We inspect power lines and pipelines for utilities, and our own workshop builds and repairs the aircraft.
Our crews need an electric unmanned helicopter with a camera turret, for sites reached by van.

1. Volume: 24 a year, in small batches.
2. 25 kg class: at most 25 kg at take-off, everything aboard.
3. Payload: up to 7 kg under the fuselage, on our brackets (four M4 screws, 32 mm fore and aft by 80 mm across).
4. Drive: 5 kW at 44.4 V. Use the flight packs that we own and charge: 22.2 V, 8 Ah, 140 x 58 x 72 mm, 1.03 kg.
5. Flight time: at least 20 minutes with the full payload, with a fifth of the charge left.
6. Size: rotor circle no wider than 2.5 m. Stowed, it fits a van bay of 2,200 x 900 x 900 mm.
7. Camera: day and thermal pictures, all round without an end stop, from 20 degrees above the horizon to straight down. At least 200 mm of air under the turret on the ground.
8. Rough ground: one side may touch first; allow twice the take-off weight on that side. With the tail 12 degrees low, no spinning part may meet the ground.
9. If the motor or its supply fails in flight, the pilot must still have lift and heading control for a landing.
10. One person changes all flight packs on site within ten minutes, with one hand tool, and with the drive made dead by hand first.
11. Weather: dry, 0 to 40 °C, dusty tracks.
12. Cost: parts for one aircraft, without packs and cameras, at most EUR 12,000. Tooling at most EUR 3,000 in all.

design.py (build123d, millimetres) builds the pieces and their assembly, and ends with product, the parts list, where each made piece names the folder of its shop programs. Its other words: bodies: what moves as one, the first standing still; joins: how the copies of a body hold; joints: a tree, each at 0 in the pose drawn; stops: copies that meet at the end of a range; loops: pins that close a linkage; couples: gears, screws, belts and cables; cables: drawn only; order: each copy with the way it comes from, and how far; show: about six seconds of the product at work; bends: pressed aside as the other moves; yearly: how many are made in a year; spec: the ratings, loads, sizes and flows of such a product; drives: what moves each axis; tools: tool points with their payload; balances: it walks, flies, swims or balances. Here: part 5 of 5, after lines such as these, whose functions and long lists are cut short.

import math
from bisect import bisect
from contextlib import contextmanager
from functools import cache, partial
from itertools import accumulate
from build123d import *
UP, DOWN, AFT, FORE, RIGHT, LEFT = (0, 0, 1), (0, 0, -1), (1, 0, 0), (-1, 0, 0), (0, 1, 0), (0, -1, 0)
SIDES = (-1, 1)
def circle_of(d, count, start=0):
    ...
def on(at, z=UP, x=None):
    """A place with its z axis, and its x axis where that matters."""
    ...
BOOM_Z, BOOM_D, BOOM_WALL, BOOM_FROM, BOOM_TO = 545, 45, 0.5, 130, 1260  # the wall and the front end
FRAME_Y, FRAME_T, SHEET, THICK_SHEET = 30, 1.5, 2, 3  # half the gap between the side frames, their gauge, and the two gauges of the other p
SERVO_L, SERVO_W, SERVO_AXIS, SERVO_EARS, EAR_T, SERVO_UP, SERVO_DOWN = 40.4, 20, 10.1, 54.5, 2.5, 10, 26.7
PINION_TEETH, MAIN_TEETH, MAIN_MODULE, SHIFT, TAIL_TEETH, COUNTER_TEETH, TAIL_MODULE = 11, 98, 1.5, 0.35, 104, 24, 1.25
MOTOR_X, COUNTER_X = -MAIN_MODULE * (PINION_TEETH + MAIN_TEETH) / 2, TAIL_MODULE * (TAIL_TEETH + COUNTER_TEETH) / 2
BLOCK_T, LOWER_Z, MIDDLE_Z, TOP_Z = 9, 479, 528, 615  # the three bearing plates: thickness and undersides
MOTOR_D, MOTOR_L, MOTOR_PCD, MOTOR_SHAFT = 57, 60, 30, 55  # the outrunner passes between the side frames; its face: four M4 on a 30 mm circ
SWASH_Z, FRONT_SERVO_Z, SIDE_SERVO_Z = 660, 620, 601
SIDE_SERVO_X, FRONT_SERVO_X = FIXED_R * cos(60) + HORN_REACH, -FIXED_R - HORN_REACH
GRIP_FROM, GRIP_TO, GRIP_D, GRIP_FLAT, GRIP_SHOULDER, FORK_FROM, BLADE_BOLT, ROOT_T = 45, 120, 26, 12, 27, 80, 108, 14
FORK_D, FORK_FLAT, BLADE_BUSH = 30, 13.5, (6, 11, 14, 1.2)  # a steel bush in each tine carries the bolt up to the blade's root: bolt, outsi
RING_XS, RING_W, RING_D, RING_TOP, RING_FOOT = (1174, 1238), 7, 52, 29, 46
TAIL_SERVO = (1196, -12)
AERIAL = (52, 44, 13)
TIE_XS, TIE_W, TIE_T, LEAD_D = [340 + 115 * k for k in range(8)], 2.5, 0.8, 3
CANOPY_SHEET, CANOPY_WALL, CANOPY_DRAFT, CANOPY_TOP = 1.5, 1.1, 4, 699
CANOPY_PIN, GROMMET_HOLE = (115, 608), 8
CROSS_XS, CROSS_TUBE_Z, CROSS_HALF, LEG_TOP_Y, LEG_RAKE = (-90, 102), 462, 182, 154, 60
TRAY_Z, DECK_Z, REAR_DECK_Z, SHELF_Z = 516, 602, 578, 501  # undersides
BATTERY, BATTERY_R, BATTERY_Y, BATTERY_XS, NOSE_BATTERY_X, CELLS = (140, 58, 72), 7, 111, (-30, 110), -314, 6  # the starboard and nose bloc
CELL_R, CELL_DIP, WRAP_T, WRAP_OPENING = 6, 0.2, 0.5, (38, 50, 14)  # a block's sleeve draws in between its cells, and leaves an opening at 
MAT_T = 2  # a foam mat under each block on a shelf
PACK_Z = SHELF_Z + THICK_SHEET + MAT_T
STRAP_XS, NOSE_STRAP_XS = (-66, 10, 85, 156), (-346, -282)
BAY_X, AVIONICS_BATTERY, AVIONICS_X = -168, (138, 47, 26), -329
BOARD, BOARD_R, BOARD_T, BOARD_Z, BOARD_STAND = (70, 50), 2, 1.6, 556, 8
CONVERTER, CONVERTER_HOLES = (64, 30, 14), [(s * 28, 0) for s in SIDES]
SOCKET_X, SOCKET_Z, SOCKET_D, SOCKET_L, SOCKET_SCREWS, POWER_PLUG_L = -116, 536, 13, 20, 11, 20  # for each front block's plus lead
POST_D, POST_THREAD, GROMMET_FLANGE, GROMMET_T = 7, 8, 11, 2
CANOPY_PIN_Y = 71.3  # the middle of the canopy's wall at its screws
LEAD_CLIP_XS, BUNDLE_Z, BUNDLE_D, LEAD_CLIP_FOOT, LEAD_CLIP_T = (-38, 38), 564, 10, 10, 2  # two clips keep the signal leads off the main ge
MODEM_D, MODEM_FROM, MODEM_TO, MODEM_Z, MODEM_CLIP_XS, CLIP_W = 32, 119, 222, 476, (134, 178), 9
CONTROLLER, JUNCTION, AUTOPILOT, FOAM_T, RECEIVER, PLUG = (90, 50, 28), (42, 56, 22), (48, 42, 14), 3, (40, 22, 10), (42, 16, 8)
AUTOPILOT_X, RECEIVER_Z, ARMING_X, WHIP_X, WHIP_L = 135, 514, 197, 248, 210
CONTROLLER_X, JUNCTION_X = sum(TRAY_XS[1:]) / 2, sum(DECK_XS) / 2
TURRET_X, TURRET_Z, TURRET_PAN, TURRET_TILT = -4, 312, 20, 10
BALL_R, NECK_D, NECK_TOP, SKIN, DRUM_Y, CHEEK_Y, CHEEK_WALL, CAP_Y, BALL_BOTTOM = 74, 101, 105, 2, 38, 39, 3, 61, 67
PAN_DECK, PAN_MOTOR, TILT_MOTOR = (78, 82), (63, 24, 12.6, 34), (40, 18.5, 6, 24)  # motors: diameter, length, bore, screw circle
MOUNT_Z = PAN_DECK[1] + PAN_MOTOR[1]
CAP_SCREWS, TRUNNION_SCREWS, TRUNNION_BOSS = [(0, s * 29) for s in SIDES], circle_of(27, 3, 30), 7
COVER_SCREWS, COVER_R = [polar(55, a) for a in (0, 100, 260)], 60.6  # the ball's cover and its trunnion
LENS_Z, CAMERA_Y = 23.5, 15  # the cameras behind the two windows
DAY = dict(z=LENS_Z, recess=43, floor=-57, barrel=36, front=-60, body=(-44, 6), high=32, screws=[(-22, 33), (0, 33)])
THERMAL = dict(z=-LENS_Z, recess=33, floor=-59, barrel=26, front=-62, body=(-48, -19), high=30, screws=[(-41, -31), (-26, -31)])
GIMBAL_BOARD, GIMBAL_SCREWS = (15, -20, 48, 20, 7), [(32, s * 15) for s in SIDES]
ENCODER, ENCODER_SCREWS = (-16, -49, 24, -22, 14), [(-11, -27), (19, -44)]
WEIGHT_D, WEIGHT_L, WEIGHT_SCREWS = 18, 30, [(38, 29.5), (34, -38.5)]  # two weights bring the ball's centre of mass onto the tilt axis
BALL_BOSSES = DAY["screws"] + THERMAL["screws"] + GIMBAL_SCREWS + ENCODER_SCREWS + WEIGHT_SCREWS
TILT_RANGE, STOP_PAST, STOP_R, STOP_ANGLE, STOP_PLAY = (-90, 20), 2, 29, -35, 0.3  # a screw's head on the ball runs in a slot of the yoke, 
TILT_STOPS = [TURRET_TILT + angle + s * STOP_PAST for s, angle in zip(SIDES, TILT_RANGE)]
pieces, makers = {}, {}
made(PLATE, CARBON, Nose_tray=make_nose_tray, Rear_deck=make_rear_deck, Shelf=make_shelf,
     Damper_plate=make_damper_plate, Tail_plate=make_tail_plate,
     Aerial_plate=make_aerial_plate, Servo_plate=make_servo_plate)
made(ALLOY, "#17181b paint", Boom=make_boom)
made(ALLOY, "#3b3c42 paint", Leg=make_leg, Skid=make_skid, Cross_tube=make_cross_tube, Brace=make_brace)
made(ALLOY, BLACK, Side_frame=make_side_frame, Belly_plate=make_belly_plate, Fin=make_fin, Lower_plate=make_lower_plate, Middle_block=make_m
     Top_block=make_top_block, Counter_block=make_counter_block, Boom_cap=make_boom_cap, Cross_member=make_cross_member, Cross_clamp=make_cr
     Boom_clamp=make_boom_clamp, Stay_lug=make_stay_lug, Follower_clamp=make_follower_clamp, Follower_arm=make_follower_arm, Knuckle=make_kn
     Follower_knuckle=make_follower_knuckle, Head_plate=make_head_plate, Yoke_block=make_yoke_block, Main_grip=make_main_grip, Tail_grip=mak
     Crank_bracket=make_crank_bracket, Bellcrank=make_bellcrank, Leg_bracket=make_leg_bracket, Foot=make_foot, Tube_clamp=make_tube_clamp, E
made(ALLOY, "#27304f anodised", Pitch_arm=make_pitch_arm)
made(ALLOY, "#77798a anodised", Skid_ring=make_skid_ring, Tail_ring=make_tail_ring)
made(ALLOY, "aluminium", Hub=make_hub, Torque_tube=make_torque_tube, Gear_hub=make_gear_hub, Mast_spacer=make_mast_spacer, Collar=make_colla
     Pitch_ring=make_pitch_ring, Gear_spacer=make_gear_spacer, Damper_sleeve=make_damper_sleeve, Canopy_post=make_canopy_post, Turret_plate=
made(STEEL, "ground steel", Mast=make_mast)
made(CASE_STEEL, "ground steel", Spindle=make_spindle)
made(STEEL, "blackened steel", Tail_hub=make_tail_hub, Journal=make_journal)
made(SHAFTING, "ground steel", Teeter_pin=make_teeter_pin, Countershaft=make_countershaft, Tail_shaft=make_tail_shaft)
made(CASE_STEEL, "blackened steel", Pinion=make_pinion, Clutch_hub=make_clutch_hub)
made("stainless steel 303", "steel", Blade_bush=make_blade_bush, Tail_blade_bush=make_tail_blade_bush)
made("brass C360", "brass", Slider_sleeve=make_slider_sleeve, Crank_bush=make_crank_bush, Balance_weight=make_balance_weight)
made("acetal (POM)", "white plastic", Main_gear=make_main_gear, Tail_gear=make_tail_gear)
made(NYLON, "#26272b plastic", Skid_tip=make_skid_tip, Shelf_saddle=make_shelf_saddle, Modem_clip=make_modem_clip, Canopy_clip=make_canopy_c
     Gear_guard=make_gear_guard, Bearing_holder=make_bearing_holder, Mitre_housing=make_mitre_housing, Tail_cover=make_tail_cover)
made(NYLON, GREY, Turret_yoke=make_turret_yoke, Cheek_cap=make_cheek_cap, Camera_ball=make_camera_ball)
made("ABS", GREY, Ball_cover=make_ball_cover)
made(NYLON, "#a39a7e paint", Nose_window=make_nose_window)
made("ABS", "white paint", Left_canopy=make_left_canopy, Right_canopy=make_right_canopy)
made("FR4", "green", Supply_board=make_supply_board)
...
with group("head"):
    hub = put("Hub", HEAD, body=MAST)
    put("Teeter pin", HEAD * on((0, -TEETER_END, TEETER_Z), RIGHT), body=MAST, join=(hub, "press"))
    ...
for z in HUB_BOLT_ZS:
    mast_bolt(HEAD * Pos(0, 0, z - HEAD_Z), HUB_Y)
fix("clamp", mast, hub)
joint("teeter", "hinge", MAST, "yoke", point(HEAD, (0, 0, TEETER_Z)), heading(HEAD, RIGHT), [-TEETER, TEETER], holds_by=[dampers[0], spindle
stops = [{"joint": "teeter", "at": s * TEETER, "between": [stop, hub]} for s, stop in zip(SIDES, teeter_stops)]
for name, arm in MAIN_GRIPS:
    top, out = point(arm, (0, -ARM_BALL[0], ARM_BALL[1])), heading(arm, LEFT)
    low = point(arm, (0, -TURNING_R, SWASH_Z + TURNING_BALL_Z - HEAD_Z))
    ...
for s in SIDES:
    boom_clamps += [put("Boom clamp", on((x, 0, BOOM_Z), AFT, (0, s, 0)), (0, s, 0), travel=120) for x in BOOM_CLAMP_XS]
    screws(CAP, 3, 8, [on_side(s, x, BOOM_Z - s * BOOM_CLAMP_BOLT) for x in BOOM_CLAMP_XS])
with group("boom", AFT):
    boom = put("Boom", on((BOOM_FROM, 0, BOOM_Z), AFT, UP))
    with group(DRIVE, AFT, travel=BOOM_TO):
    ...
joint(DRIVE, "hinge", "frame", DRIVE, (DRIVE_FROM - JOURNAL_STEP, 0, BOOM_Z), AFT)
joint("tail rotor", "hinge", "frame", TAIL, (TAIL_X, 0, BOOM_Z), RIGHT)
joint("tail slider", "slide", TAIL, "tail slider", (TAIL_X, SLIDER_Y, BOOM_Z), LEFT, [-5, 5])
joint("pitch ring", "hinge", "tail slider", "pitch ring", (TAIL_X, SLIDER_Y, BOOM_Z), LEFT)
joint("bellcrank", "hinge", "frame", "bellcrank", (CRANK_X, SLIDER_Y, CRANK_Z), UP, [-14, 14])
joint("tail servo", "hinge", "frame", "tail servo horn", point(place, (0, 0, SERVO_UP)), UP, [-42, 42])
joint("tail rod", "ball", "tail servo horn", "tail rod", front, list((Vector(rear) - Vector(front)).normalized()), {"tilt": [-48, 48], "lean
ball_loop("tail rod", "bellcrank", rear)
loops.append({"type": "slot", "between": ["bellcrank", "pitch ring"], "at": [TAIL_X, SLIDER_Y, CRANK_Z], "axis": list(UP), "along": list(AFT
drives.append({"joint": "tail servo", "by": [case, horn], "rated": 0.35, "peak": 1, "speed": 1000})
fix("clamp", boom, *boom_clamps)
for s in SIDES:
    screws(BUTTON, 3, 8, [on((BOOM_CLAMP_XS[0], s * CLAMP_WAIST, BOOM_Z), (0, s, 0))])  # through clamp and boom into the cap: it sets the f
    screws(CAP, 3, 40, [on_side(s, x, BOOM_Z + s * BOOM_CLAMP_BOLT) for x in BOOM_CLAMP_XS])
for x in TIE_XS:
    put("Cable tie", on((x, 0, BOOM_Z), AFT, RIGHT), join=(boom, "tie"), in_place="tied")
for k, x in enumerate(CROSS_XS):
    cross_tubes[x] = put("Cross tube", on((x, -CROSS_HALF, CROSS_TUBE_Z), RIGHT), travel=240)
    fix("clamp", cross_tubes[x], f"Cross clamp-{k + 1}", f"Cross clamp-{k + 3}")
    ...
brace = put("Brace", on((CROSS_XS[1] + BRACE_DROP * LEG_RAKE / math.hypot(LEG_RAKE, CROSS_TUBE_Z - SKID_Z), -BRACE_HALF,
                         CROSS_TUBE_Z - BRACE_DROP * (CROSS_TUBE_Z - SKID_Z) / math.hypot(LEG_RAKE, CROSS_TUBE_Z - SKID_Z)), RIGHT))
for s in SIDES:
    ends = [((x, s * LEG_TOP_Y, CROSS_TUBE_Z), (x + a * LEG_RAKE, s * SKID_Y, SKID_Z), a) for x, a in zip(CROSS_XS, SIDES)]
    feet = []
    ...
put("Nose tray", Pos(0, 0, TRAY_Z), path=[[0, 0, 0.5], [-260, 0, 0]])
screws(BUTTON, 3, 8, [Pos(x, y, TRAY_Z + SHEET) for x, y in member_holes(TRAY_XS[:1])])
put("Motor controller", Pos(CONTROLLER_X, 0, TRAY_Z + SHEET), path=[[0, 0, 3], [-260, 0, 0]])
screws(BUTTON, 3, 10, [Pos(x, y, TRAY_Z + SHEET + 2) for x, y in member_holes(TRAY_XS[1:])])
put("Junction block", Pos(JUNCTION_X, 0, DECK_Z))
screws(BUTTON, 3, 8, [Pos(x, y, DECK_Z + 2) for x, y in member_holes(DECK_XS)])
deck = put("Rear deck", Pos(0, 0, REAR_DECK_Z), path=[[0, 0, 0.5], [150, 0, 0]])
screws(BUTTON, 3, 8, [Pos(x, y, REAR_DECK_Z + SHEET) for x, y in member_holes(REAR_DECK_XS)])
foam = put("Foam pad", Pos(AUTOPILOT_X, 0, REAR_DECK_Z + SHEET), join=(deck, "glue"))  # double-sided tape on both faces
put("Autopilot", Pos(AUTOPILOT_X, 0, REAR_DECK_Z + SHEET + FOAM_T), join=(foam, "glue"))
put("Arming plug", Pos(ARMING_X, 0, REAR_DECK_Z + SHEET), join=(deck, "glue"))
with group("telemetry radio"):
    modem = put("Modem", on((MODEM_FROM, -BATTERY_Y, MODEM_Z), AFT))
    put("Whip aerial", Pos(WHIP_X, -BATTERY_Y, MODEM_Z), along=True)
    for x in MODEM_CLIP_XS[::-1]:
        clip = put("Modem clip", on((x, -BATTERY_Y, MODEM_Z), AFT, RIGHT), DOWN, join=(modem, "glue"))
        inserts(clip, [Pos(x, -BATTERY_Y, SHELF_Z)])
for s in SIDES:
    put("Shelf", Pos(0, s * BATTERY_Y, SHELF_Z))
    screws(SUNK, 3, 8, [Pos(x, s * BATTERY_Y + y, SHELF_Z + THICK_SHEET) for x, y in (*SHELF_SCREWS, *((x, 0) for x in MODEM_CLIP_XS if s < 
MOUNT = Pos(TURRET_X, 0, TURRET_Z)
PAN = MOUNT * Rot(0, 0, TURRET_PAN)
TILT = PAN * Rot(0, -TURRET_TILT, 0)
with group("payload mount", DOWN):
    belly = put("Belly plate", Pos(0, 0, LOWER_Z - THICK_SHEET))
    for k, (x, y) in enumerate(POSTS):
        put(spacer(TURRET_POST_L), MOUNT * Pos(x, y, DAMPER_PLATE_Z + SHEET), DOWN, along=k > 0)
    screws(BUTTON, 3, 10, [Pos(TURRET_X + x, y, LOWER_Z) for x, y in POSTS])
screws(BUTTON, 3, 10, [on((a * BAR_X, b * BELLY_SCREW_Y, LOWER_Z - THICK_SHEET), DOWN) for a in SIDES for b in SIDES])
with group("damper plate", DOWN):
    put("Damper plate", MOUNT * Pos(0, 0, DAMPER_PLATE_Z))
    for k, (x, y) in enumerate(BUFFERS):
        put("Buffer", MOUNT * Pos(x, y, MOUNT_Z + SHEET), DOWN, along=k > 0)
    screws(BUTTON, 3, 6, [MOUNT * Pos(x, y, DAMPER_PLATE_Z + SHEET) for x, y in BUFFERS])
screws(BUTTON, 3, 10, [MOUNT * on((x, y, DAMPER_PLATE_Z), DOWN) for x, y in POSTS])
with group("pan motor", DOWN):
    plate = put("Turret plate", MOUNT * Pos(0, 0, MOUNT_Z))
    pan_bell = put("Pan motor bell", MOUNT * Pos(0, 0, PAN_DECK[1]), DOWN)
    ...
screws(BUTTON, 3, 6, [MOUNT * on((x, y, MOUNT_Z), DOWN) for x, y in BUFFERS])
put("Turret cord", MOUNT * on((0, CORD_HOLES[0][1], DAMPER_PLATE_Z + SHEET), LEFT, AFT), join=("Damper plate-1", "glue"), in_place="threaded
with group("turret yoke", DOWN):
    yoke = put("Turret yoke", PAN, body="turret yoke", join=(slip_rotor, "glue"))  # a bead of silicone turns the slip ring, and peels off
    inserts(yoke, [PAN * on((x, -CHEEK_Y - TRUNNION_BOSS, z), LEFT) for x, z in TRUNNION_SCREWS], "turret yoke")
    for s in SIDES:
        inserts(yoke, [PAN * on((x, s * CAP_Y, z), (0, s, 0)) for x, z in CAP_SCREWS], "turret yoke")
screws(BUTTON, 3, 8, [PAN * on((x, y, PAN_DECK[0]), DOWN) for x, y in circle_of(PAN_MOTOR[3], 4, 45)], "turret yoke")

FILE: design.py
with group("camera ball", DOWN):
    BALL = "camera ball"
    shell = put("Camera ball", TILT, body=BALL)
    inserts(shell, [TILT * on((x, CAMERA_Y, z), LEFT) for x, z in BALL_BOSSES], BALL)
    inserts(shell, [TILT * on((x, THICK_SHEET - DRUM_Y, z), LEFT) for x, z in COVER_SCREWS], BALL)
    stop_spot = TILT * Rot(0, -STOP_ANGLE, 0) * on((STOP_R, DRUM_Y, 0), RIGHT)
    inserts(shell, [stop_spot], BALL)
    floor = on((0, CHEEK_Y - TILT_MOTOR[1], 0), RIGHT, AFT)
    tilt_stator = put("Tilt motor stator", TILT * floor, body=BALL)
    tilt_bell = put("Tilt motor bell", PAN * floor, body="turret yoke", along=True)
    screws(BUTTON, 3, 6, [TILT * floor * on((x, y, -3), DOWN) for x, y in circle_of(TILT_MOTOR[3], 4, 45)], BALL)
    for kind, camera in (("Day", DAY), ("Thermal", THERMAL)):
        module = put(f"{kind} camera", TILT, body=BALL, path=[[17 * v for v in heading(TILT, AFT)], [70 * v for v in heading(TILT, LEFT)]])
        put(f"{kind} lens", TILT * on((camera["front"] + 4, 0, camera["z"]), FORE), body=BALL, join=(module, "glue"), along=True)
        screws(CAP, 3, 35, [TILT * on((x, -CAMERA_Y, z), LEFT) for x, z in camera["screws"]], BALL)
    for x, z in WEIGHT_SCREWS:
        put("Balance weight", TILT * on((x, CAMERA_Y, z), LEFT), body=BALL)
    screws(CAP, 3, 35, [TILT * on((x, CAMERA_Y - WEIGHT_L, z), LEFT) for x, z in WEIGHT_SCREWS], BALL)
    for board, spots in (("Gimbal controller", GIMBAL_SCREWS), ("Video encoder", ENCODER_SCREWS)):
        put(board, TILT, LEFT, BALL)
        screws(BUTTON, 3, 6, [TILT * on((x, CAMERA_Y - 2, z), LEFT) for x, z in spots], BALL)
    face = TILT * on((0, -DRUM_Y, 0), RIGHT, AFT)
    cover = put("Ball cover", face, DOWN, BALL)
    screws(SUNK, 3, 8, [TILT * on((x, -DRUM_Y, z), LEFT) for x, z in COVER_SCREWS], BALL)
    bearing("6802", face, DOWN, cover, BALL, "turret yoke", "glue")
screws(BUTTON, 3, 6, [PAN * on((x, CHEEK_Y + CHEEK_WALL, z), RIGHT) for x, z in circle_of(TILT_MOTOR[3], 4, 45)], "turret yoke")
stop_screw, = screws(CAP, 3, 5, [stop_spot], BALL)
put("Trunnion", PAN * on((0, -CHEEK_Y - TRUNNION_BOSS, 0), RIGHT, AFT), DOWN, "turret yoke")
screws(BUTTON, 3, 6, [PAN * on((x, -CHEEK_Y - TRUNNION_BOSS - 2, z), LEFT) for x, z in TRUNNION_SCREWS], "turret yoke")
for s in SIDES:
    put("Cheek cap", PAN * on((0, 0, 0), (0, s, 0), AFT), body="turret yoke")
    screws(BUTTON, 3, 6, [PAN * on((x, s * (CAP_Y + 2), z), (0, s, 0)) for x, z in CAP_SCREWS], "turret yoke")
joint("pan", "hinge", "frame", "turret yoke", point(MOUNT, (0, 0, PAN_DECK[1] + 10)), UP)
joint("tilt", "hinge", "turret yoke", BALL, point(PAN), heading(PAN, RIGHT), [TURRET_TILT + angle for angle in TILT_RANGE])
stops += [{"joint": "tilt", "at": angle, "between": [stop_screw, yoke]} for angle in TILT_STOPS]
drives += [{"joint": "pan", "by": [pan_bell, pan_stator], "rated": 0.3, "peak": 0.45, "speed": 200},
           {"joint": "tilt", "by": [tilt_bell, tilt_stator], "rated": 0.1, "peak": 0.15, "speed": 200}]

# Batteries. Two lie on each shelf, and two in the nose that, with the avionics battery, balance the tail
PLUG_SPOTS = [(-34, 92), (116, 92), (NOSE_BATTERY_X, 40)]
BLOCKS = [(x, BATTERY_Y, PACK_Z) for x in BATTERY_XS] + [(NOSE_BATTERY_X, BATTERY[1] / 2, TRAY_Z + SHEET)]
for s in SIDES:
    blocks = []
    mats = [put("Battery mat", Pos(x, s * BATTERY_Y, PACK_Z - MAT_T)) for x in BATTERY_XS]
    for (x, y, z), (plug_x, plug_y) in zip(BLOCKS, PLUG_SPOTS):
        blocks.append(put("Battery", Pos(x, s * y, z), (0, s, 0)))
        put("Battery plug", Pos(plug_x, s * plug_y, z + BATTERY[2]), along=True)
    for k, x in enumerate(STRAP_XS):
        strap = put("Battery strap", on((x, s * BATTERY_Y, SHELF_Z), (s, 0, 0), (0, s, 0)), join=(blocks[k // 2], "tie"), in_place="threaded")
        fix("tie", strap, f"Shelf-{1 + (s > 0)}", mats[k // 2])
    put("Power plug", on_side(s, SOCKET_X, SOCKET_Z, SOCKET_L), join=(sockets[s], "press"), travel=14)
avionics_battery = put("Avionics battery", Pos(AVIONICS_X, 0, TRAY_Z + NOSE_H))
for x in NOSE_STRAP_XS:
    fix("tie", put("Nose strap", on((x, 0, TRAY_Z), AFT, RIGHT), in_place="threaded"), "Battery-3", "Battery-6", avionics_battery, "Nose tray-1")

# Canopy and main blades
with group("canopy", FORE, travel=520):
    left = put("Left canopy", Plane.XZ.location)
    laps = [put(piece, Plane.XZ.location, DOWN, join=(left, "glue")) for piece in ("Nose window", "Canopy clip", "Crown tape", "Keel tape")]
    right = put("Right canopy", Plane.XZ.location, DOWN, join=(left, "glue"))
    fix("glue", right, *laps)
    for s, half in zip(SIDES, (left, right)):
        put("Grommet", on((CANOPY_PIN[0], s * CANOPY_PIN_Y, CANOPY_PIN[1]), (0, s, 0)), join=(half, "snap"))
for s in SIDES:
    screws(BUTTON, 3, 12, [on((CANOPY_PIN[0], s * (CANOPY_PIN_Y + CANOPY_WALL / 2 + GROMMET_T), CANOPY_PIN[1]), (0, s, 0))])
for name, arm in MAIN_GRIPS:
    blade("Main", arm, arm, name, BLADE_BOLT, 6, 38, FORK_FLAT + BLADE_BUSH[3], [-107.5, 121])

@cache
def shape_of(piece):
    return makers[piece]()


def copies(piece):
    return [place * shape_of(piece) for place in places[piece]]


# ---------------------------------------------------------------- electrics
# 44.4 V (50.4 charged), 113 A at 5 kW, 160 A at most: three series pairs of blocks (53 A each at most, 6 mm2) -> junction block, a 60 A fuse for each pair, then its main switch
#   -> 160 A controller (10 mm2) -> the motor's three phases (6 mm2). Every block's leads part at a plug: the yellow one on top, and for the front blocks the red one on the side frame.
# 12 V, 3 A: the main switch -> 2 A payload fuse -> converter -> slip ring (two ways each for plus and minus) -> gimbal controller -> pan and tilt motors with their encoders,
#   day camera and video encoder; the controller's 5 V output feeds the thermal core.
# 7.4 V, 16 A at most: avionics battery -> supply board -> three swash servos (4 A each), tail servo (2.5 A) and radio (1 A).
# 5 V, 1 A: the supply board's regulator -> autopilot, receiver, satellite receiver and current sensors.
# Signals: the autopilot's harness reaches servos, controller, receiver, junction block and turret through the supply board.
# Battery watch: the junction block gives the autopilot the flight battery's voltage (20:1, 2.5 V when charged) and each pair's current, and the controller its speed and temperature.
#   The autopilot warns by radio and flies home at 43.2 V, or when a pair gives under half of its share (a weak block, a blown fuse); it lands at 41.4 V.
# Video: both cameras -> video encoder, which records them -> Ethernet, beside the 12 V through gimbal controller, trunnion and slip ring (four ways) -> radio.
# Stop: the pilot cuts the motor by radio, and it stops when the link is lost on the ground. Once the rotor stands, which has no brake, the arming plug is pulled:
#   that opens the main switch and the controller's enable line, so that blocks and canopy are changed with drive and turret dead.
RED, DARK = "red silicone", "black silicone"
cables = []


def lead(d, finish, *points, body="frame", place=Location(), last=None):
    """A cable through points; at each it runs along the line from the one before to the one after."""
    spots = [Vector(point(place, p)) for p in points]
    ways = [(b - a).normalized() for a, b in zip(spots[:1] + spots[:-1], spots[1:] + spots[-1:])]
    owners = [body] * (len(spots) - len(last or ())) + list(last or ())
    cables.append({"d": d, "finish": finish, "through": [[owner, list(p), [round(v, 3) for v in way]] for owner, p, way in zip(owners, spots, ways)]})


def power_lead(d, finish, *corners):
    """A thick cable: straight runs, and at each corner a bend of BEND diameters."""
    spots = [Vector(c) for c in corners]
    ways = [(b - a).normalized() for a, b in zip(spots, spots[1:])]
    through = [(spots[0], ways[0])]
    for corner, before, after in zip(spots[1:], ways, ways[1:]):
        reach = BEND * d * math.tan(math.radians(before.get_angle(after)) / 2)
        through += [(corner - before * reach, before), (corner + after * reach, after)]
    cables.append({"d": d, "finish": finish, "through": [["frame", [round(v, 2) for v in p], [round(v, 3) for v in way]] for p, way in (*through, (spots[-1], ways[-1]))]})


PACK_LEAD, MAIN_LEAD, PHASE_LEAD, SIGNAL_LEAD, HARNESS, TURRET_LEAD, BEND = 4.5, 6, 5, 2.5, 4, 2.2, 3.1
PACK_FRONT, PACK_REAR, PLUG_Z = BATTERY_XS[0] - BATTERY[0] / 2 + WRAP_T, BATTERY_XS[1] + BATTERY[0] / 2 - WRAP_T, PACK_Z + BATTERY[2] + 4.5
(FRONT_PLUG, PLUG_Y), (REAR_PLUG, _), (NOSE_PLUG, NOSE_PLUG_Y) = PLUG_SPOTS
JUNCTION_FRONT, JUNCTION_SIDE, JUNCTION_Z = JUNCTION_X - JUNCTION[0] / 2, JUNCTION[1] / 2, DECK_Z + JUNCTION[2] / 2
NOSE_PLUG_Z, SOCKET_Y, PLUG_END_Y = TRAY_Z + NOSE_H + 4.5, FRAME_Y + FRAME_T + 7, FRAME_Y + FRAME_T + SOCKET_L + POWER_PLUG_L
for s, nose_finish in zip(SIDES, (RED, DARK)):
    side = lambda *corners: [(x, s * y, z) for x, y, z in corners]
    power_lead(PACK_LEAD, RED, *side((FRONT_PLUG + PLUG[0] / 2, PLUG_Y, PLUG_Z), (REAR_PLUG - PLUG[0] / 2, PLUG_Y, PLUG_Z)))
    power_lead(PACK_LEAD, RED, *side((PACK_REAR, 124, 552), (PACK_REAR + 16, 124, 552), (PACK_REAR + 16, PLUG_Y, PLUG_Z), (REAR_PLUG + PLUG[0] / 2, PLUG_Y, PLUG_Z)))
    power_lead(PACK_LEAD, DARK, *side((REAR_PLUG - 12, PLUG_Y - PLUG[1] / 2, PLUG_Z), (REAR_PLUG - 12, 68, PLUG_Z), (50, 74, 572), (-96, 74, 572), (-140, 62, JUNCTION_Z),
                                      (JUNCTION_X - 2, 56, JUNCTION_Z), (JUNCTION_X - 2, JUNCTION_SIDE, JUNCTION_Z)))
    power_lead(PACK_LEAD, RED, *side((PACK_FRONT, 120, 562), (PACK_FRONT - 15, 120, 562), (SOCKET_X, 96, SOCKET_Z), (SOCKET_X, PLUG_END_Y, SOCKET_Z)))
    power_lead(PACK_LEAD, RED, *side((SOCKET_X, SOCKET_Y + 4, SOCKET_Z + SOCKET_D / 2), (SOCKET_X, SOCKET_Y + 4, 556), (SOCKET_X, SOCKET_Y - 2, 578), (SOCKET_X, SOCKET_Y + 5, JUNCTION_Z),
                                     (JUNCTION_X + 12, SOCKET_Y + 5, JUNCTION_Z), (JUNCTION_X + 12, JUNCTION_SIDE, JUNCTION_Z)))
    power_lead(PACK_LEAD, nose_finish, *side((NOSE_PLUG + PLUG[0] / 2, NOSE_PLUG_Y - 2, NOSE_PLUG_Z), (-256, NOSE_PLUG_Y - 2, NOSE_PLUG_Z), (-222, 21, JUNCTION_Z), (JUNCTION_FRONT, 21, JUNCTION_Z)))
power_lead(PACK_LEAD, RED, *((NOSE_PLUG, y, NOSE_PLUG_Z + rise) for y, rise in ((-NOSE_PLUG_Y, 3.5), (-NOSE_PLUG_Y, 27), (NOSE_PLUG_Y, 27), (NOSE_PLUG_Y, 3.5))))
CONTROLLER_REAR, CONTROLLER_TOP, STATOR_Z = CONTROLLER_X + CONTROLLER[0] / 2, TRAY_Z + SHEET + CONTROLLER[2], MIDDLE_Z + BLOCK_T + 5
for y, finish in ((-8, RED), (8, DARK)):
    power_lead(MAIN_LEAD, finish, (JUNCTION_X + 13, y, DECK_Z), (JUNCTION_X + 13, y, CONTROLLER_TOP))
for y, finish in ((-7, RED), (0, DARK), (7, "yellow silicone")):  # short and straight, below the bell
    power_lead(PHASE_LEAD, finish, (CONTROLLER_REAR, y, STATOR_Z), (MOTOR_X - math.sqrt((MOTOR_D / 2 - 1) ** 2 - y * y), y, STATOR_Z))

# The supply board's plugs, by their place on the board: x aft, y down
HEADERS = {"battery": (25, 9), "autopilot": (-5, -21), "sensor": (-7.5, -13), "receiver": (-10.5, -6), "arming": (-12, 1), "controller": (-22, -9.5), "turret": (-29, -11), "main switch": (-27, 0),
           **{f"{name} servo": (27 - 7 * k, -11) for k, name in enumerate(("front", "left", "right", "tail"))}}


def plug_on_board(name, rise=12):
    """From a header's pads straight out of the board."""
    x, y = HEADERS[name]
    return [(BAY_X + x, FRAME_Y + FRAME_T + BOARD_STAND + BOARD_T + out, BOARD_Z - y) for out in (0, rise)]


def in_clip(k, out, up):
    """A lead's way through a clip on the right frame, by its place in the bundle."""
    return [(LEAD_CLIP_XS[k] + x, FRAME_Y + FRAME_T + 1 + BUNDLE_D / 2 + out, BUNDLE_Z + up) for x in (-12, 0, 12)]


DECK_TOP, PILOT_Z = REAR_DECK_Z + SHEET, REAR_DECK_Z + SHEET + FOAM_T + AUTOPILOT[2] / 2
for y, finish in ((6, RED), (12, DARK)):
    lead(HARNESS - 1, finish, *((x, out, z + (y - 9) * 0.8) for x, out, z in plug_on_board("battery")), (-160, 70 + y / 2, 542 + y), (-204, 60, 570 + y), (-226, 26, 586 + y), (-248, y, 602),
         (AVIONICS_X + AVIONICS_BATTERY[0] / 2, y, 602))
lead(HARNESS, DARK, *plug_on_board("autopilot"), (-146, 66, 580), (-100, 54, 582), (-72, 42, 573), *in_clip(0, 0, 2.6), *in_clip(1, 0, 2.6), (84, 42, 576), (AUTOPILOT_X - 12, 42, PILOT_Z), (AUTOPILOT_X, 26, PILOT_Z), (AUTOPILOT_X, AUTOPILOT[1] / 2, PILOT_Z))
lead(SIGNAL_LEAD, DARK, *plug_on_board("front servo"), (-122, 60, 588), (-98, 52, FRONT_SERVO_Z - 4), (FRONT_SERVO_X - SERVO_AXIS - 4, 52, FRONT_SERVO_Z), (FRONT_SERVO_X - SERVO_AXIS, 52, FRONT_SERVO_Z))
for s, side in zip(SIDES, ("left", "right")):
    lead(SIGNAL_LEAD, DARK, *plug_on_board(f"{side} servo"), (-130, 64, 564 + s), (-90, 46, 562 + 2 * s), *in_clip(0, 2.2 + 0.8 * s, 1.2 * s - 1.4), (4, 41, 560 + 2 * s), (20, 28, 562 + 2 * s), (20, 11 + 5 * s, 572 + 2 * s),
         (20, s * 9, 586), (20, s * 9, SIDE_SERVO_Z - SERVO_W / 2))
lead(SIGNAL_LEAD, DARK, *plug_on_board("controller"), (-202, 62, 558), (-216, 52, 538), (-217, 36, 530), (-217, CONTROLLER[1] / 2, 530))
lead(SIGNAL_LEAD, DARK, *plug_on_board("receiver", 18), (-182, 68, 548), (-200, 54, 522), (-200, 39, RECEIVER_Z), (BAY_X - RECEIVER[0] / 2, 37, RECEIVER_Z))
for name, x in (("sensor", JUNCTION_X - 10), ("main switch", JUNCTION_X - 16)):
    lead(SIGNAL_LEAD, DARK, *plug_on_board(name, 14), (x - 2, 64, 584), (x, 52, JUNCTION_Z - 4), (x, 38, JUNCTION_Z), (x, JUNCTION_SIDE, JUNCTION_Z))
lead(LEAD_D, DARK, *plug_on_board("arming", 16), (-150, 70, 574), (-96, 47, 574), (-70, 38, 567), *in_clip(0, -2.9, 0.4), *in_clip(1, -2.9, 0.4), (60, 38, 562), (84, 39, 566), (150, 39, 580), (222, 30, 590), (241, 0, 592), (225, -14, 603), (ARMING_X + 12, 0, DECK_TOP + 21), (ARMING_X + 5.5, 0, DECK_TOP + 21))
lead(LEAD_D, DARK, (AUTOPILOT_X + 8, -AUTOPILOT[1] / 2, PILOT_Z), (AUTOPILOT_X + 8, -32, PILOT_Z), (AUTOPILOT_X + 18, -44, 574), (164, -52, 500), (164, -76, MODEM_Z), (164, MODEM_D / 2 - BATTERY_Y, MODEM_Z))
BOOM_SIDE, ALONG_BOOM = BOOM_D / 2 + LEAD_D / 2, (306, 312, 320, *TIE_XS[:-1], TIE_XS[-1] - 30, TIE_XS[-1] - 6, TIE_XS[-1] + 2)
SERVO_FRONT, SERVO_FOOT = TAIL_SERVO[0] - SERVO_AXIS, BOOM_Z - RING_FOOT - SERVO_DOWN + 4
lead(LEAD_D, DARK, *plug_on_board("tail servo", 14), (-140, 66, 556), (-90, 45, 555), *in_clip(0, -1.6, -2.7), *in_clip(1, -1.6, -2.7), (90, 38, 555), (220, 39, 543), (280, 27, 543), *((x, BOOM_SIDE, BOOM_Z - LEAD_D / 2) for x in ALONG_BOOM),
     (1160, 21, 527), (1158, -2, 512), (1158, TAIL_SERVO[1], 490), (SERVO_FRONT - 12, TAIL_SERVO[1], SERVO_FOOT), (SERVO_FRONT, TAIL_SERVO[1], SERVO_FOOT))
AERIAL_FRONT, AERIAL_Z = (sum(RING_XS) - AERIAL[0]) / 2, BOOM_Z + RING_TOP + SHEET + 6
lead(LEAD_D, DARK, (AUTOPILOT_X + 12, AUTOPILOT[1] / 2, PILOT_Z), (AUTOPILOT_X + 12, 32, PILOT_Z), (170, 47, 574), (220, 40, 550), (280, 27, 547), *((x, BOOM_SIDE, BOOM_Z + LEAD_D / 2) for x in ALONG_BOOM),
     (1158, 21, 562), (1160, 10, 577), (AERIAL_FRONT - 8, 2, AERIAL_Z), (AERIAL_FRONT, 2, AERIAL_Z))

# The turret's leads end on each side of the slip ring
RING_TOP_Z = TURRET_Z + MOUNT_Z + SHEET + 2
UNDER = [(-110, 58, 504), (-100, 70, 493), (-109, 92, 484), (-114, 116, 478), (-120, 117, 455), (-114, 100, 436), (-114, 64, 426), (-112, 34, 434), (-96, 15, 443), (-50, 8, 447)]
lead(LEAD_D, DARK, *plug_on_board("turret", 22), (-176, 74, 540), (-142, 58, 512), *UNDER, (TURRET_X - 12, 2, 444), (TURRET_X, 2, RING_TOP_Z + 8), (TURRET_X, 2, RING_TOP_Z))
CONVERTER_Y = -FRAME_Y - FRAME_T - CONVERTER[2] / 2
lead(LEAD_D, RED, *((JUNCTION_X - 14, y, z) for y, z in ((-JUNCTION_SIDE, JUNCTION_Z), (-36, JUNCTION_Z), (-47, JUNCTION_Z - 12), (CONVERTER_Y, 582), (CONVERTER_Y, BOARD_Z + CONVERTER[1] / 2))))
lead(LEAD_D, RED, (BAY_X + 16, CONVERTER_Y, BOARD_Z - CONVERTER[1] / 2), (BAY_X + 16, CONVERTER_Y - 1, 530), (-124, -46, 498), (-114, -30, 460), (-96, -10, 442), (-50, -2, 448),
     (TURRET_X - 12, -2, 444), (TURRET_X, -2, RING_TOP_Z + 8), (TURRET_X, -2, RING_TOP_Z))
lead(HARNESS, "blue silicone", (TURRET_X + 4, 0, RING_TOP_Z), (TURRET_X + 4, 0, RING_TOP_Z + 8), (TURRET_X + 18, -2, 446), (50, -14, 454), (76, -50, 476), (CROSS_XS[1], -62, 482),
     (138, -70, 478), (148, -86, MODEM_Z), (148, MODEM_D / 2 - BATTERY_Y, MODEM_Z))
IN_BALL = Rot(0, -TURRET_TILT, 0)
for s, start in zip(SIDES, ([(-1.2, -4, PAN_DECK[1] - 1.5)], [(1.2, -22, PAN_DECK[1]), (1.2, -28, PAN_DECK[1] - 2)])):
    lead(TURRET_LEAD, DARK, *start, (s * 1.2, -37, PAN_DECK[1] - 2), (s * 1.2, -44.5, 72), (s * 3, -45, 54), (s * 11, -50, 30), (s * 8, -59, 9), (s * 1.5, -53, 0), (s * 1.5, -32, 0),
         *(point(IN_BALL, p) for p in ((10, -18, s * 2), (28, -4, s * 3), (28, CAMERA_Y - GIMBAL_BOARD[4], s * 3))), body="turret yoke", place=PAN, last=[BALL] * 3)
for k, finish in zip(SIDES, (DARK, RED)):
    lead(TURRET_LEAD, finish, (GIMBAL_BOARD[0], CAMERA_Y - 1, k * 1.5), (8, CAMERA_Y - 3, k * 1.5), (1, CAMERA_Y, k * 1.5), (1, CHEEK_Y - TILT_MOTOR[1], k * 1.5), body=BALL, place=TILT)
ENCODER_Y = CAMERA_Y - ENCODER[4]

for camera, s, (x, z) in ((DAY, 1, (12, -35)), (THERMAL, -1, (-2, -35))):
    back = camera["body"][1]
    lead(TURRET_LEAD, RED, (38, CAMERA_Y - GIMBAL_BOARD[4], s * 6), (38, -2, s * 6), (26, -10, camera["z"] * 0.7), (back + 6, -11, camera["z"]), (back, -11, camera["z"]), body=BALL, place=TILT)
    lead(TURRET_LEAD, DARK, (back, -6, camera["z"] - 5), (back + 6, -6, camera["z"] - 5), (x + 4 * s, -9, z + 12), (x, -5, z), (x, ENCODER_Y, z), body=BALL, place=TILT)
lead(TURRET_LEAD, "blue silicone", (22, CAMERA_Y - GIMBAL_BOARD[4], -6), (22, 0, -8), (22, -8, -19), (19, -5, -29), (19, ENCODER_Y, -29), body=BALL, place=TILT)


if __name__ == "__main__":
    assembly = Compound(children=[
        *copies("Lower plate"),  # Lower plate
        *copies("Bearing 6902 outer"),  # Bearing 6902 outer
        *copies("Bearing 6902 inner"),  # Bearing 6902 inner
        *copies("Bearing 626 outer"),  # Bearing 626 outer
        *copies("Bearing 626 inner"),  # Bearing 626 inner
        *copies("Bearing 686 outer"),  # Bearing 686 outer
        *copies("Bearing 686 inner"),  # Bearing 686 inner
        *copies("Mast"),  # Mast
        *copies("Mast spacer"),  # Mast spacer
        *copies("Clutch hub"),  # Clutch hub
        *copies("Sprag clutch"),  # Sprag clutch
        *copies("Bearing 6802 outer"),  # Bearing 6802 outer
        *copies("Bearing 6802 inner"),  # Bearing 6802 inner
        *copies("Main gear"),  # Main gear
        *copies("Button screw M4x10"),  # Button screw M4x10
        *copies("Gear hub"),  # Gear hub
        *copies("Tail gear"),  # Tail gear
        *copies("Button screw M3x8"),  # Button screw M3x8
        *copies("Countershaft"),  # Countershaft
        *copies("Gear spacer"),  # Gear spacer
        *copies("Counter gear"),  # Counter gear
        *copies("Set screw M4x4"),  # Set screw M4x4
        *copies("Middle block"),  # Middle block
        *copies("Bearing 6804 outer"),  # Bearing 6804 outer
        *copies("Bearing 6804 inner"),  # Bearing 6804 inner
        *copies("Washer M4"),  # Washer M4
        *copies("Mast bolt"),  # Mast bolt
        *copies("Lock nut M4"),  # Lock nut M4
        *copies("Motor mount"),  # Motor mount
        *copies("Motor stator"),  # Motor stator
        *copies("Motor bell"),  # Motor bell
        *copies("Cap screw M4x10"),  # Cap screw M4x10
        *copies("Pinion"),  # Pinion
        *copies("Set screw M3x3"),  # Set screw M3x3
        *copies("Cap screw M3x8"),  # Cap screw M3x8
        *copies("Mitre housing"),  # Mitre housing
        *copies("Mitre gear"),  # Mitre gear
        *copies("Set screw M3x4"),  # Set screw M3x4
        *copies("Grease plug"),  # Grease plug
        *copies("Counter block"),  # Counter block
        *copies("Top block"),  # Top block
        *copies("Collar"),  # Collar
        *copies("Side frame"),  # Side frame
        *copies("Gear guard"),  # Gear guard
        *copies("Power socket"),  # Power socket
        *copies("Button screw M3x10"),  # Button screw M3x10
        *copies("Lock nut M3"),  # Lock nut M3
        *copies("Swash servo case"),  # Swash servo case
        *copies("Swash servo horn"),  # Swash servo horn
        *copies("Cap screw M3x10"),  # Cap screw M3x10
        *copies("Link rod M3x45"),  # Link rod M3x45
        *copies("Link eye"),  # Link eye
        *copies("Link ball"),  # Link ball
        *copies("Cap screw M2.5x12"),  # Cap screw M2.5x12
        *copies("Cross clamp"),  # Cross clamp
        *copies("Canopy post"),  # Canopy post
        *copies("Long edging"),  # Long edging
        *copies("Receiver"),  # Receiver
        *copies("Link rod M3x25"),  # Link rod M3x25
        *copies("Lead clip"),  # Lead clip
        *copies("Spacer 8"),  # Spacer 8
        *copies("Button screw M3x5"),  # Button screw M3x5
        *copies("Supply board"),  # Supply board
        *copies("Cross member"),  # Cross member
        *copies("Turret converter"),  # Turret converter
        *copies("Button screw M3x6"),  # Button screw M3x6
        *copies("Turning ring"),  # Turning ring
        *copies("Swash race"),  # Swash race
        *copies("Swash ball"),  # Swash ball
        *copies("Fixed ring"),  # Fixed ring
        *copies("Bearing 6807 outer"),  # Bearing 6807 outer
        *copies("Bearing 6807 inner"),  # Bearing 6807 inner
        *copies("Washer M3"),  # Washer M3
        *copies("Snap ring"),  # Snap ring
        *copies("Stay lug"),  # Stay lug
        *copies("Follower arm"),  # Follower arm
        *copies("Knuckle"),  # Knuckle
        *copies("Link rod M3x12"),  # Link rod M3x12
        *copies("Pin"),  # Pin
        *copies("Cap screw M3x12"),  # Cap screw M3x12
        *copies("Follower clamp"),  # Follower clamp
        *copies("Follower knuckle"),  # Follower knuckle
        *copies("Hub"),  # Hub
        *copies("Teeter pin"),  # Teeter pin
        *copies("Head damper"),  # Head damper
        *copies("Spindle"),  # Spindle
        *copies("Damper sleeve"),  # Damper sleeve
        *copies("Yoke block"),  # Yoke block
        *copies("Spacer 20"),  # Spacer 20
        *copies("Head plate"),  # Head plate
        *copies("Teeter bush"),  # Teeter bush
        *copies("Shim 4x14x1.5"),  # Shim 4x14x1.5
        *copies("Grip washer"),  # Grip washer
        *copies("Main grip"),  # Main grip
        *copies("Needle bearing cup"),  # Needle bearing cup
        *copies("Needle bearing rollers"),  # Needle bearing rollers
        *copies("Bearing 6800 outer"),  # Bearing 6800 outer
        *copies("Bearing 6800 inner"),  # Bearing 6800 inner
        *copies("Pitch arm"),  # Pitch arm
        *copies("Cap screw M3x16"),  # Cap screw M3x16
        *copies("Thrust 8 housing washer"),  # Thrust 8 housing washer
        *copies("Thrust 8 shaft washer"),  # Thrust 8 shaft washer
        *copies("Shim 6x18x2.5"),  # Shim 6x18x2.5
        *copies("Cap screw M6x20"),  # Cap screw M6x20
        *copies("Blade bush"),  # Blade bush
        *copies("Link rod M3x55"),  # Link rod M3x55
        *copies("Boom clamp"),  # Boom clamp
        *copies("Boom"),  # Boom
        *copies("Torque tube"),  # Torque tube
        *copies("Bearing holder"),  # Bearing holder
        *copies("O-ring"),  # O-ring
        *copies("Journal"),  # Journal
        *copies("Tail ring"),  # Tail ring
        *copies("Boom cap"),  # Boom cap
        *copies("Tail case"),  # Tail case
        *copies("Tail shaft"),  # Tail shaft
        *copies("Tail cover"),  # Tail cover
        *copies("Spacer 45"),  # Spacer 45
        *copies("Tail plate"),  # Tail plate
        *copies("Bearing F686 outer"),  # Bearing F686 outer
        *copies("Bearing F686 inner"),  # Bearing F686 inner
        *copies("Crank bracket"),  # Crank bracket
        *copies("Fin"),  # Fin
        *copies("Button screw M3x14"),  # Button screw M3x14
        *copies("Button screw M3x12"),  # Button screw M3x12
        *copies("Slider sleeve"),  # Slider sleeve
        *copies("Pitch ring"),  # Pitch ring
        *copies("Bearing 688 outer"),  # Bearing 688 outer
        *copies("Bearing 688 inner"),  # Bearing 688 inner
        *copies("Pitch cross"),  # Pitch cross
        *copies("Slider ball"),  # Slider ball
        *copies("Bellcrank"),  # Bellcrank
        *copies("Crank bush"),  # Crank bush
        *copies("Tail hub"),  # Tail hub
        *copies("Tail grip"),  # Tail grip
        *copies("Bearing MR105 outer"),  # Bearing MR105 outer
        *copies("Bearing MR105 inner"),  # Bearing MR105 inner
        *copies("Shim 9x13x1"),  # Shim 9x13x1
        *copies("Thrust 5 housing washer"),  # Thrust 5 housing washer
        *copies("Thrust 5 shaft washer"),  # Thrust 5 shaft washer
        *copies("Shim 3x10x1"),  # Shim 3x10x1
        *copies("Cap screw M3x6"),  # Cap screw M3x6
        *copies("Tail blade bush"),  # Tail blade bush
        *copies("Shim 2.5x4.5x0.5"),  # Shim 2.5x4.5x0.5
        *copies("Tail blade"),  # Tail blade
        *copies("Tail blade bolt"),  # Tail blade bolt
        *copies("Servo plate"),  # Servo plate
        *copies("Tail servo case"),  # Tail servo case
        *copies("Tail servo horn"),  # Tail servo horn
        *copies("Link rod M3x80"),  # Link rod M3x80
        *copies("Aerial plate"),  # Aerial plate
        *copies("Satellite aerial"),  # Satellite aerial
        *copies("Cap screw M3x40"),  # Cap screw M3x40
        *copies("Cable tie"),  # Cable tie
        *copies("Cross tube"),  # Cross tube
        *copies("Shelf saddle"),  # Shelf saddle
        *copies("Insert"),  # Insert
        *copies("Brace"),  # Brace
        *copies("Tube clamp"),  # Tube clamp
        *copies("Leg"),  # Leg
        *copies("End clamp"),  # End clamp
        *copies("Leg bracket"),  # Leg bracket
        *copies("Button screw M3x35"),  # Button screw M3x35
        *copies("Tube cap"),  # Tube cap
        *copies("Brace clamp"),  # Brace clamp
        *copies("Skid"),  # Skid
        *copies("Skid ring"),  # Skid ring
        *copies("Skid tip"),  # Skid tip
        *copies("Foot"),  # Foot
        *copies("Nose tray"),  # Nose tray
        *copies("Motor controller"),  # Motor controller
        *copies("Junction block"),  # Junction block
        *copies("Rear deck"),  # Rear deck
        *copies("Foam pad"),  # Foam pad
        *copies("Autopilot"),  # Autopilot
        *copies("Arming plug"),  # Arming plug
        *copies("Modem"),  # Modem
        *copies("Whip aerial"),  # Whip aerial
        *copies("Modem clip"),  # Modem clip
        *copies("Shelf"),  # Shelf
        *copies("Countersunk screw M3x8"),  # Countersunk screw M3x8
        *copies("Belly plate"),  # Belly plate
        *copies("Spacer 40"),  # Spacer 40
        *copies("Damper plate"),  # Damper plate
        *copies("Buffer"),  # Buffer
        *copies("Turret plate"),  # Turret plate
        *copies("Turret cord"),  # Turret cord
        *copies("Pan motor bell"),  # Pan motor bell
        *copies("Pan motor stator"),  # Pan motor stator
        *copies("Slip ring stator"),  # Slip ring stator
        *copies("Slip ring rotor"),  # Slip ring rotor
        *copies("Turret yoke"),  # Turret yoke
        *copies("Camera ball"),  # Camera ball
        *copies("Tilt motor stator"),  # Tilt motor stator
        *copies("Tilt motor bell"),  # Tilt motor bell
        *copies("Day camera"),  # Day camera
        *copies("Day lens"),  # Day lens
        *copies("Cap screw M3x35"),  # Cap screw M3x35
        *copies("Thermal camera"),  # Thermal camera
        *copies("Thermal lens"),  # Thermal lens
        *copies("Balance weight"),  # Balance weight
        *copies("Gimbal controller"),  # Gimbal controller
        *copies("Video encoder"),  # Video encoder
        *copies("Ball cover"),  # Ball cover
        *copies("Cap screw M3x5"),  # Cap screw M3x5
        *copies("Trunnion"),  # Trunnion
        *copies("Cheek cap"),  # Cheek cap
        *copies("Battery mat"),  # Battery mat
        *copies("Battery"),  # Battery
        *copies("Battery plug"),  # Battery plug
        *copies("Battery strap"),  # Battery strap
        *copies("Power plug"),  # Power plug
        *copies("Avionics battery"),  # Avionics battery
        *copies("Nose strap"),  # Nose strap
        *copies("Left canopy"),  # Left canopy
        *copies("Nose window"),  # Nose window
        *copies("Canopy clip"),  # Canopy clip
        *copies("Crown tape"),  # Crown tape
        *copies("Keel tape"),  # Keel tape
        *copies("Right canopy"),  # Right canopy
        *copies("Grommet"),  # Grommet
        *copies("Main blade"),  # Main blade
        *copies("Main blade bolt"),  # Main blade bolt
        *copies("Lock nut M6"),  # Lock nut M6
    ])

ROTOR_TURN = 360
CONTROLS = ("left servo", "right servo", "front servo", "tail servo", "pan", "tilt")
FLIGHT = [(24, 24, 24, 36, 0, -30), (20, 20, -8, 0, -90, -60), (-4, 26, 11, -36, 90, -20), (0, 0, 0, 0, 0, 0)]

product = {
    "name": "Electric unmanned helicopter with camera turret",
    "yearly": 24,
    "pieces": pieces,
    "bodies": bodies,
    "joins": joins,
    "joints": joints,
    "loops": loops,
    "stops": stops,
    "couples": [{"follows": "motor", "drive": "main rotor", "ratio": -MAIN_TEETH / PINION_TEETH, "between": [pinion, main_gear]},
                {"follows": "countershaft", "drive": "main rotor", "ratio": -TAIL_TEETH / COUNTER_TEETH, "between": [counter_gear, tail_gear]},
                {"follows": "torque tube", "drive": "countershaft", "ratio": -1, "between": [mitres[1], mitres[0]]},
                {"follows": "tail rotor", "drive": "torque tube", "ratio": 1, "between": [mitres[3], mitres[2]]}],
    "bends": [[damper, spindle] for damper in dampers],
    "drives": drives,
    "tools": [{"on": belly, "at": [TURRET_X, 0, LOWER_Z - THICK_SHEET], "payload_kg": 7}],
    "balances": True,
    "cables": cables,
    "order": open_lists[0],
    "show": [{"move": {"main rotor": (k + 1) * ROTOR_TURN, "teeter": 0, **dict(zip(CONTROLS, step))}, "seconds": 1.5, "steady": True} for k, step in enumerate(FLIGHT)],
    # The loads are each rotor's most; together they take 36 N m of the drive's peak
    "spec": {"grams": 15400, "volts": 44.4, "watts": 5000, "size": [None, None, 767],
             "loads": [{"joint": "main rotor", "newton_metres": 32}, {"joint": "tail rotor", "newton_metres": 1}, {"on": belly, "newtons": 70, "way": list(DOWN)}]},
}
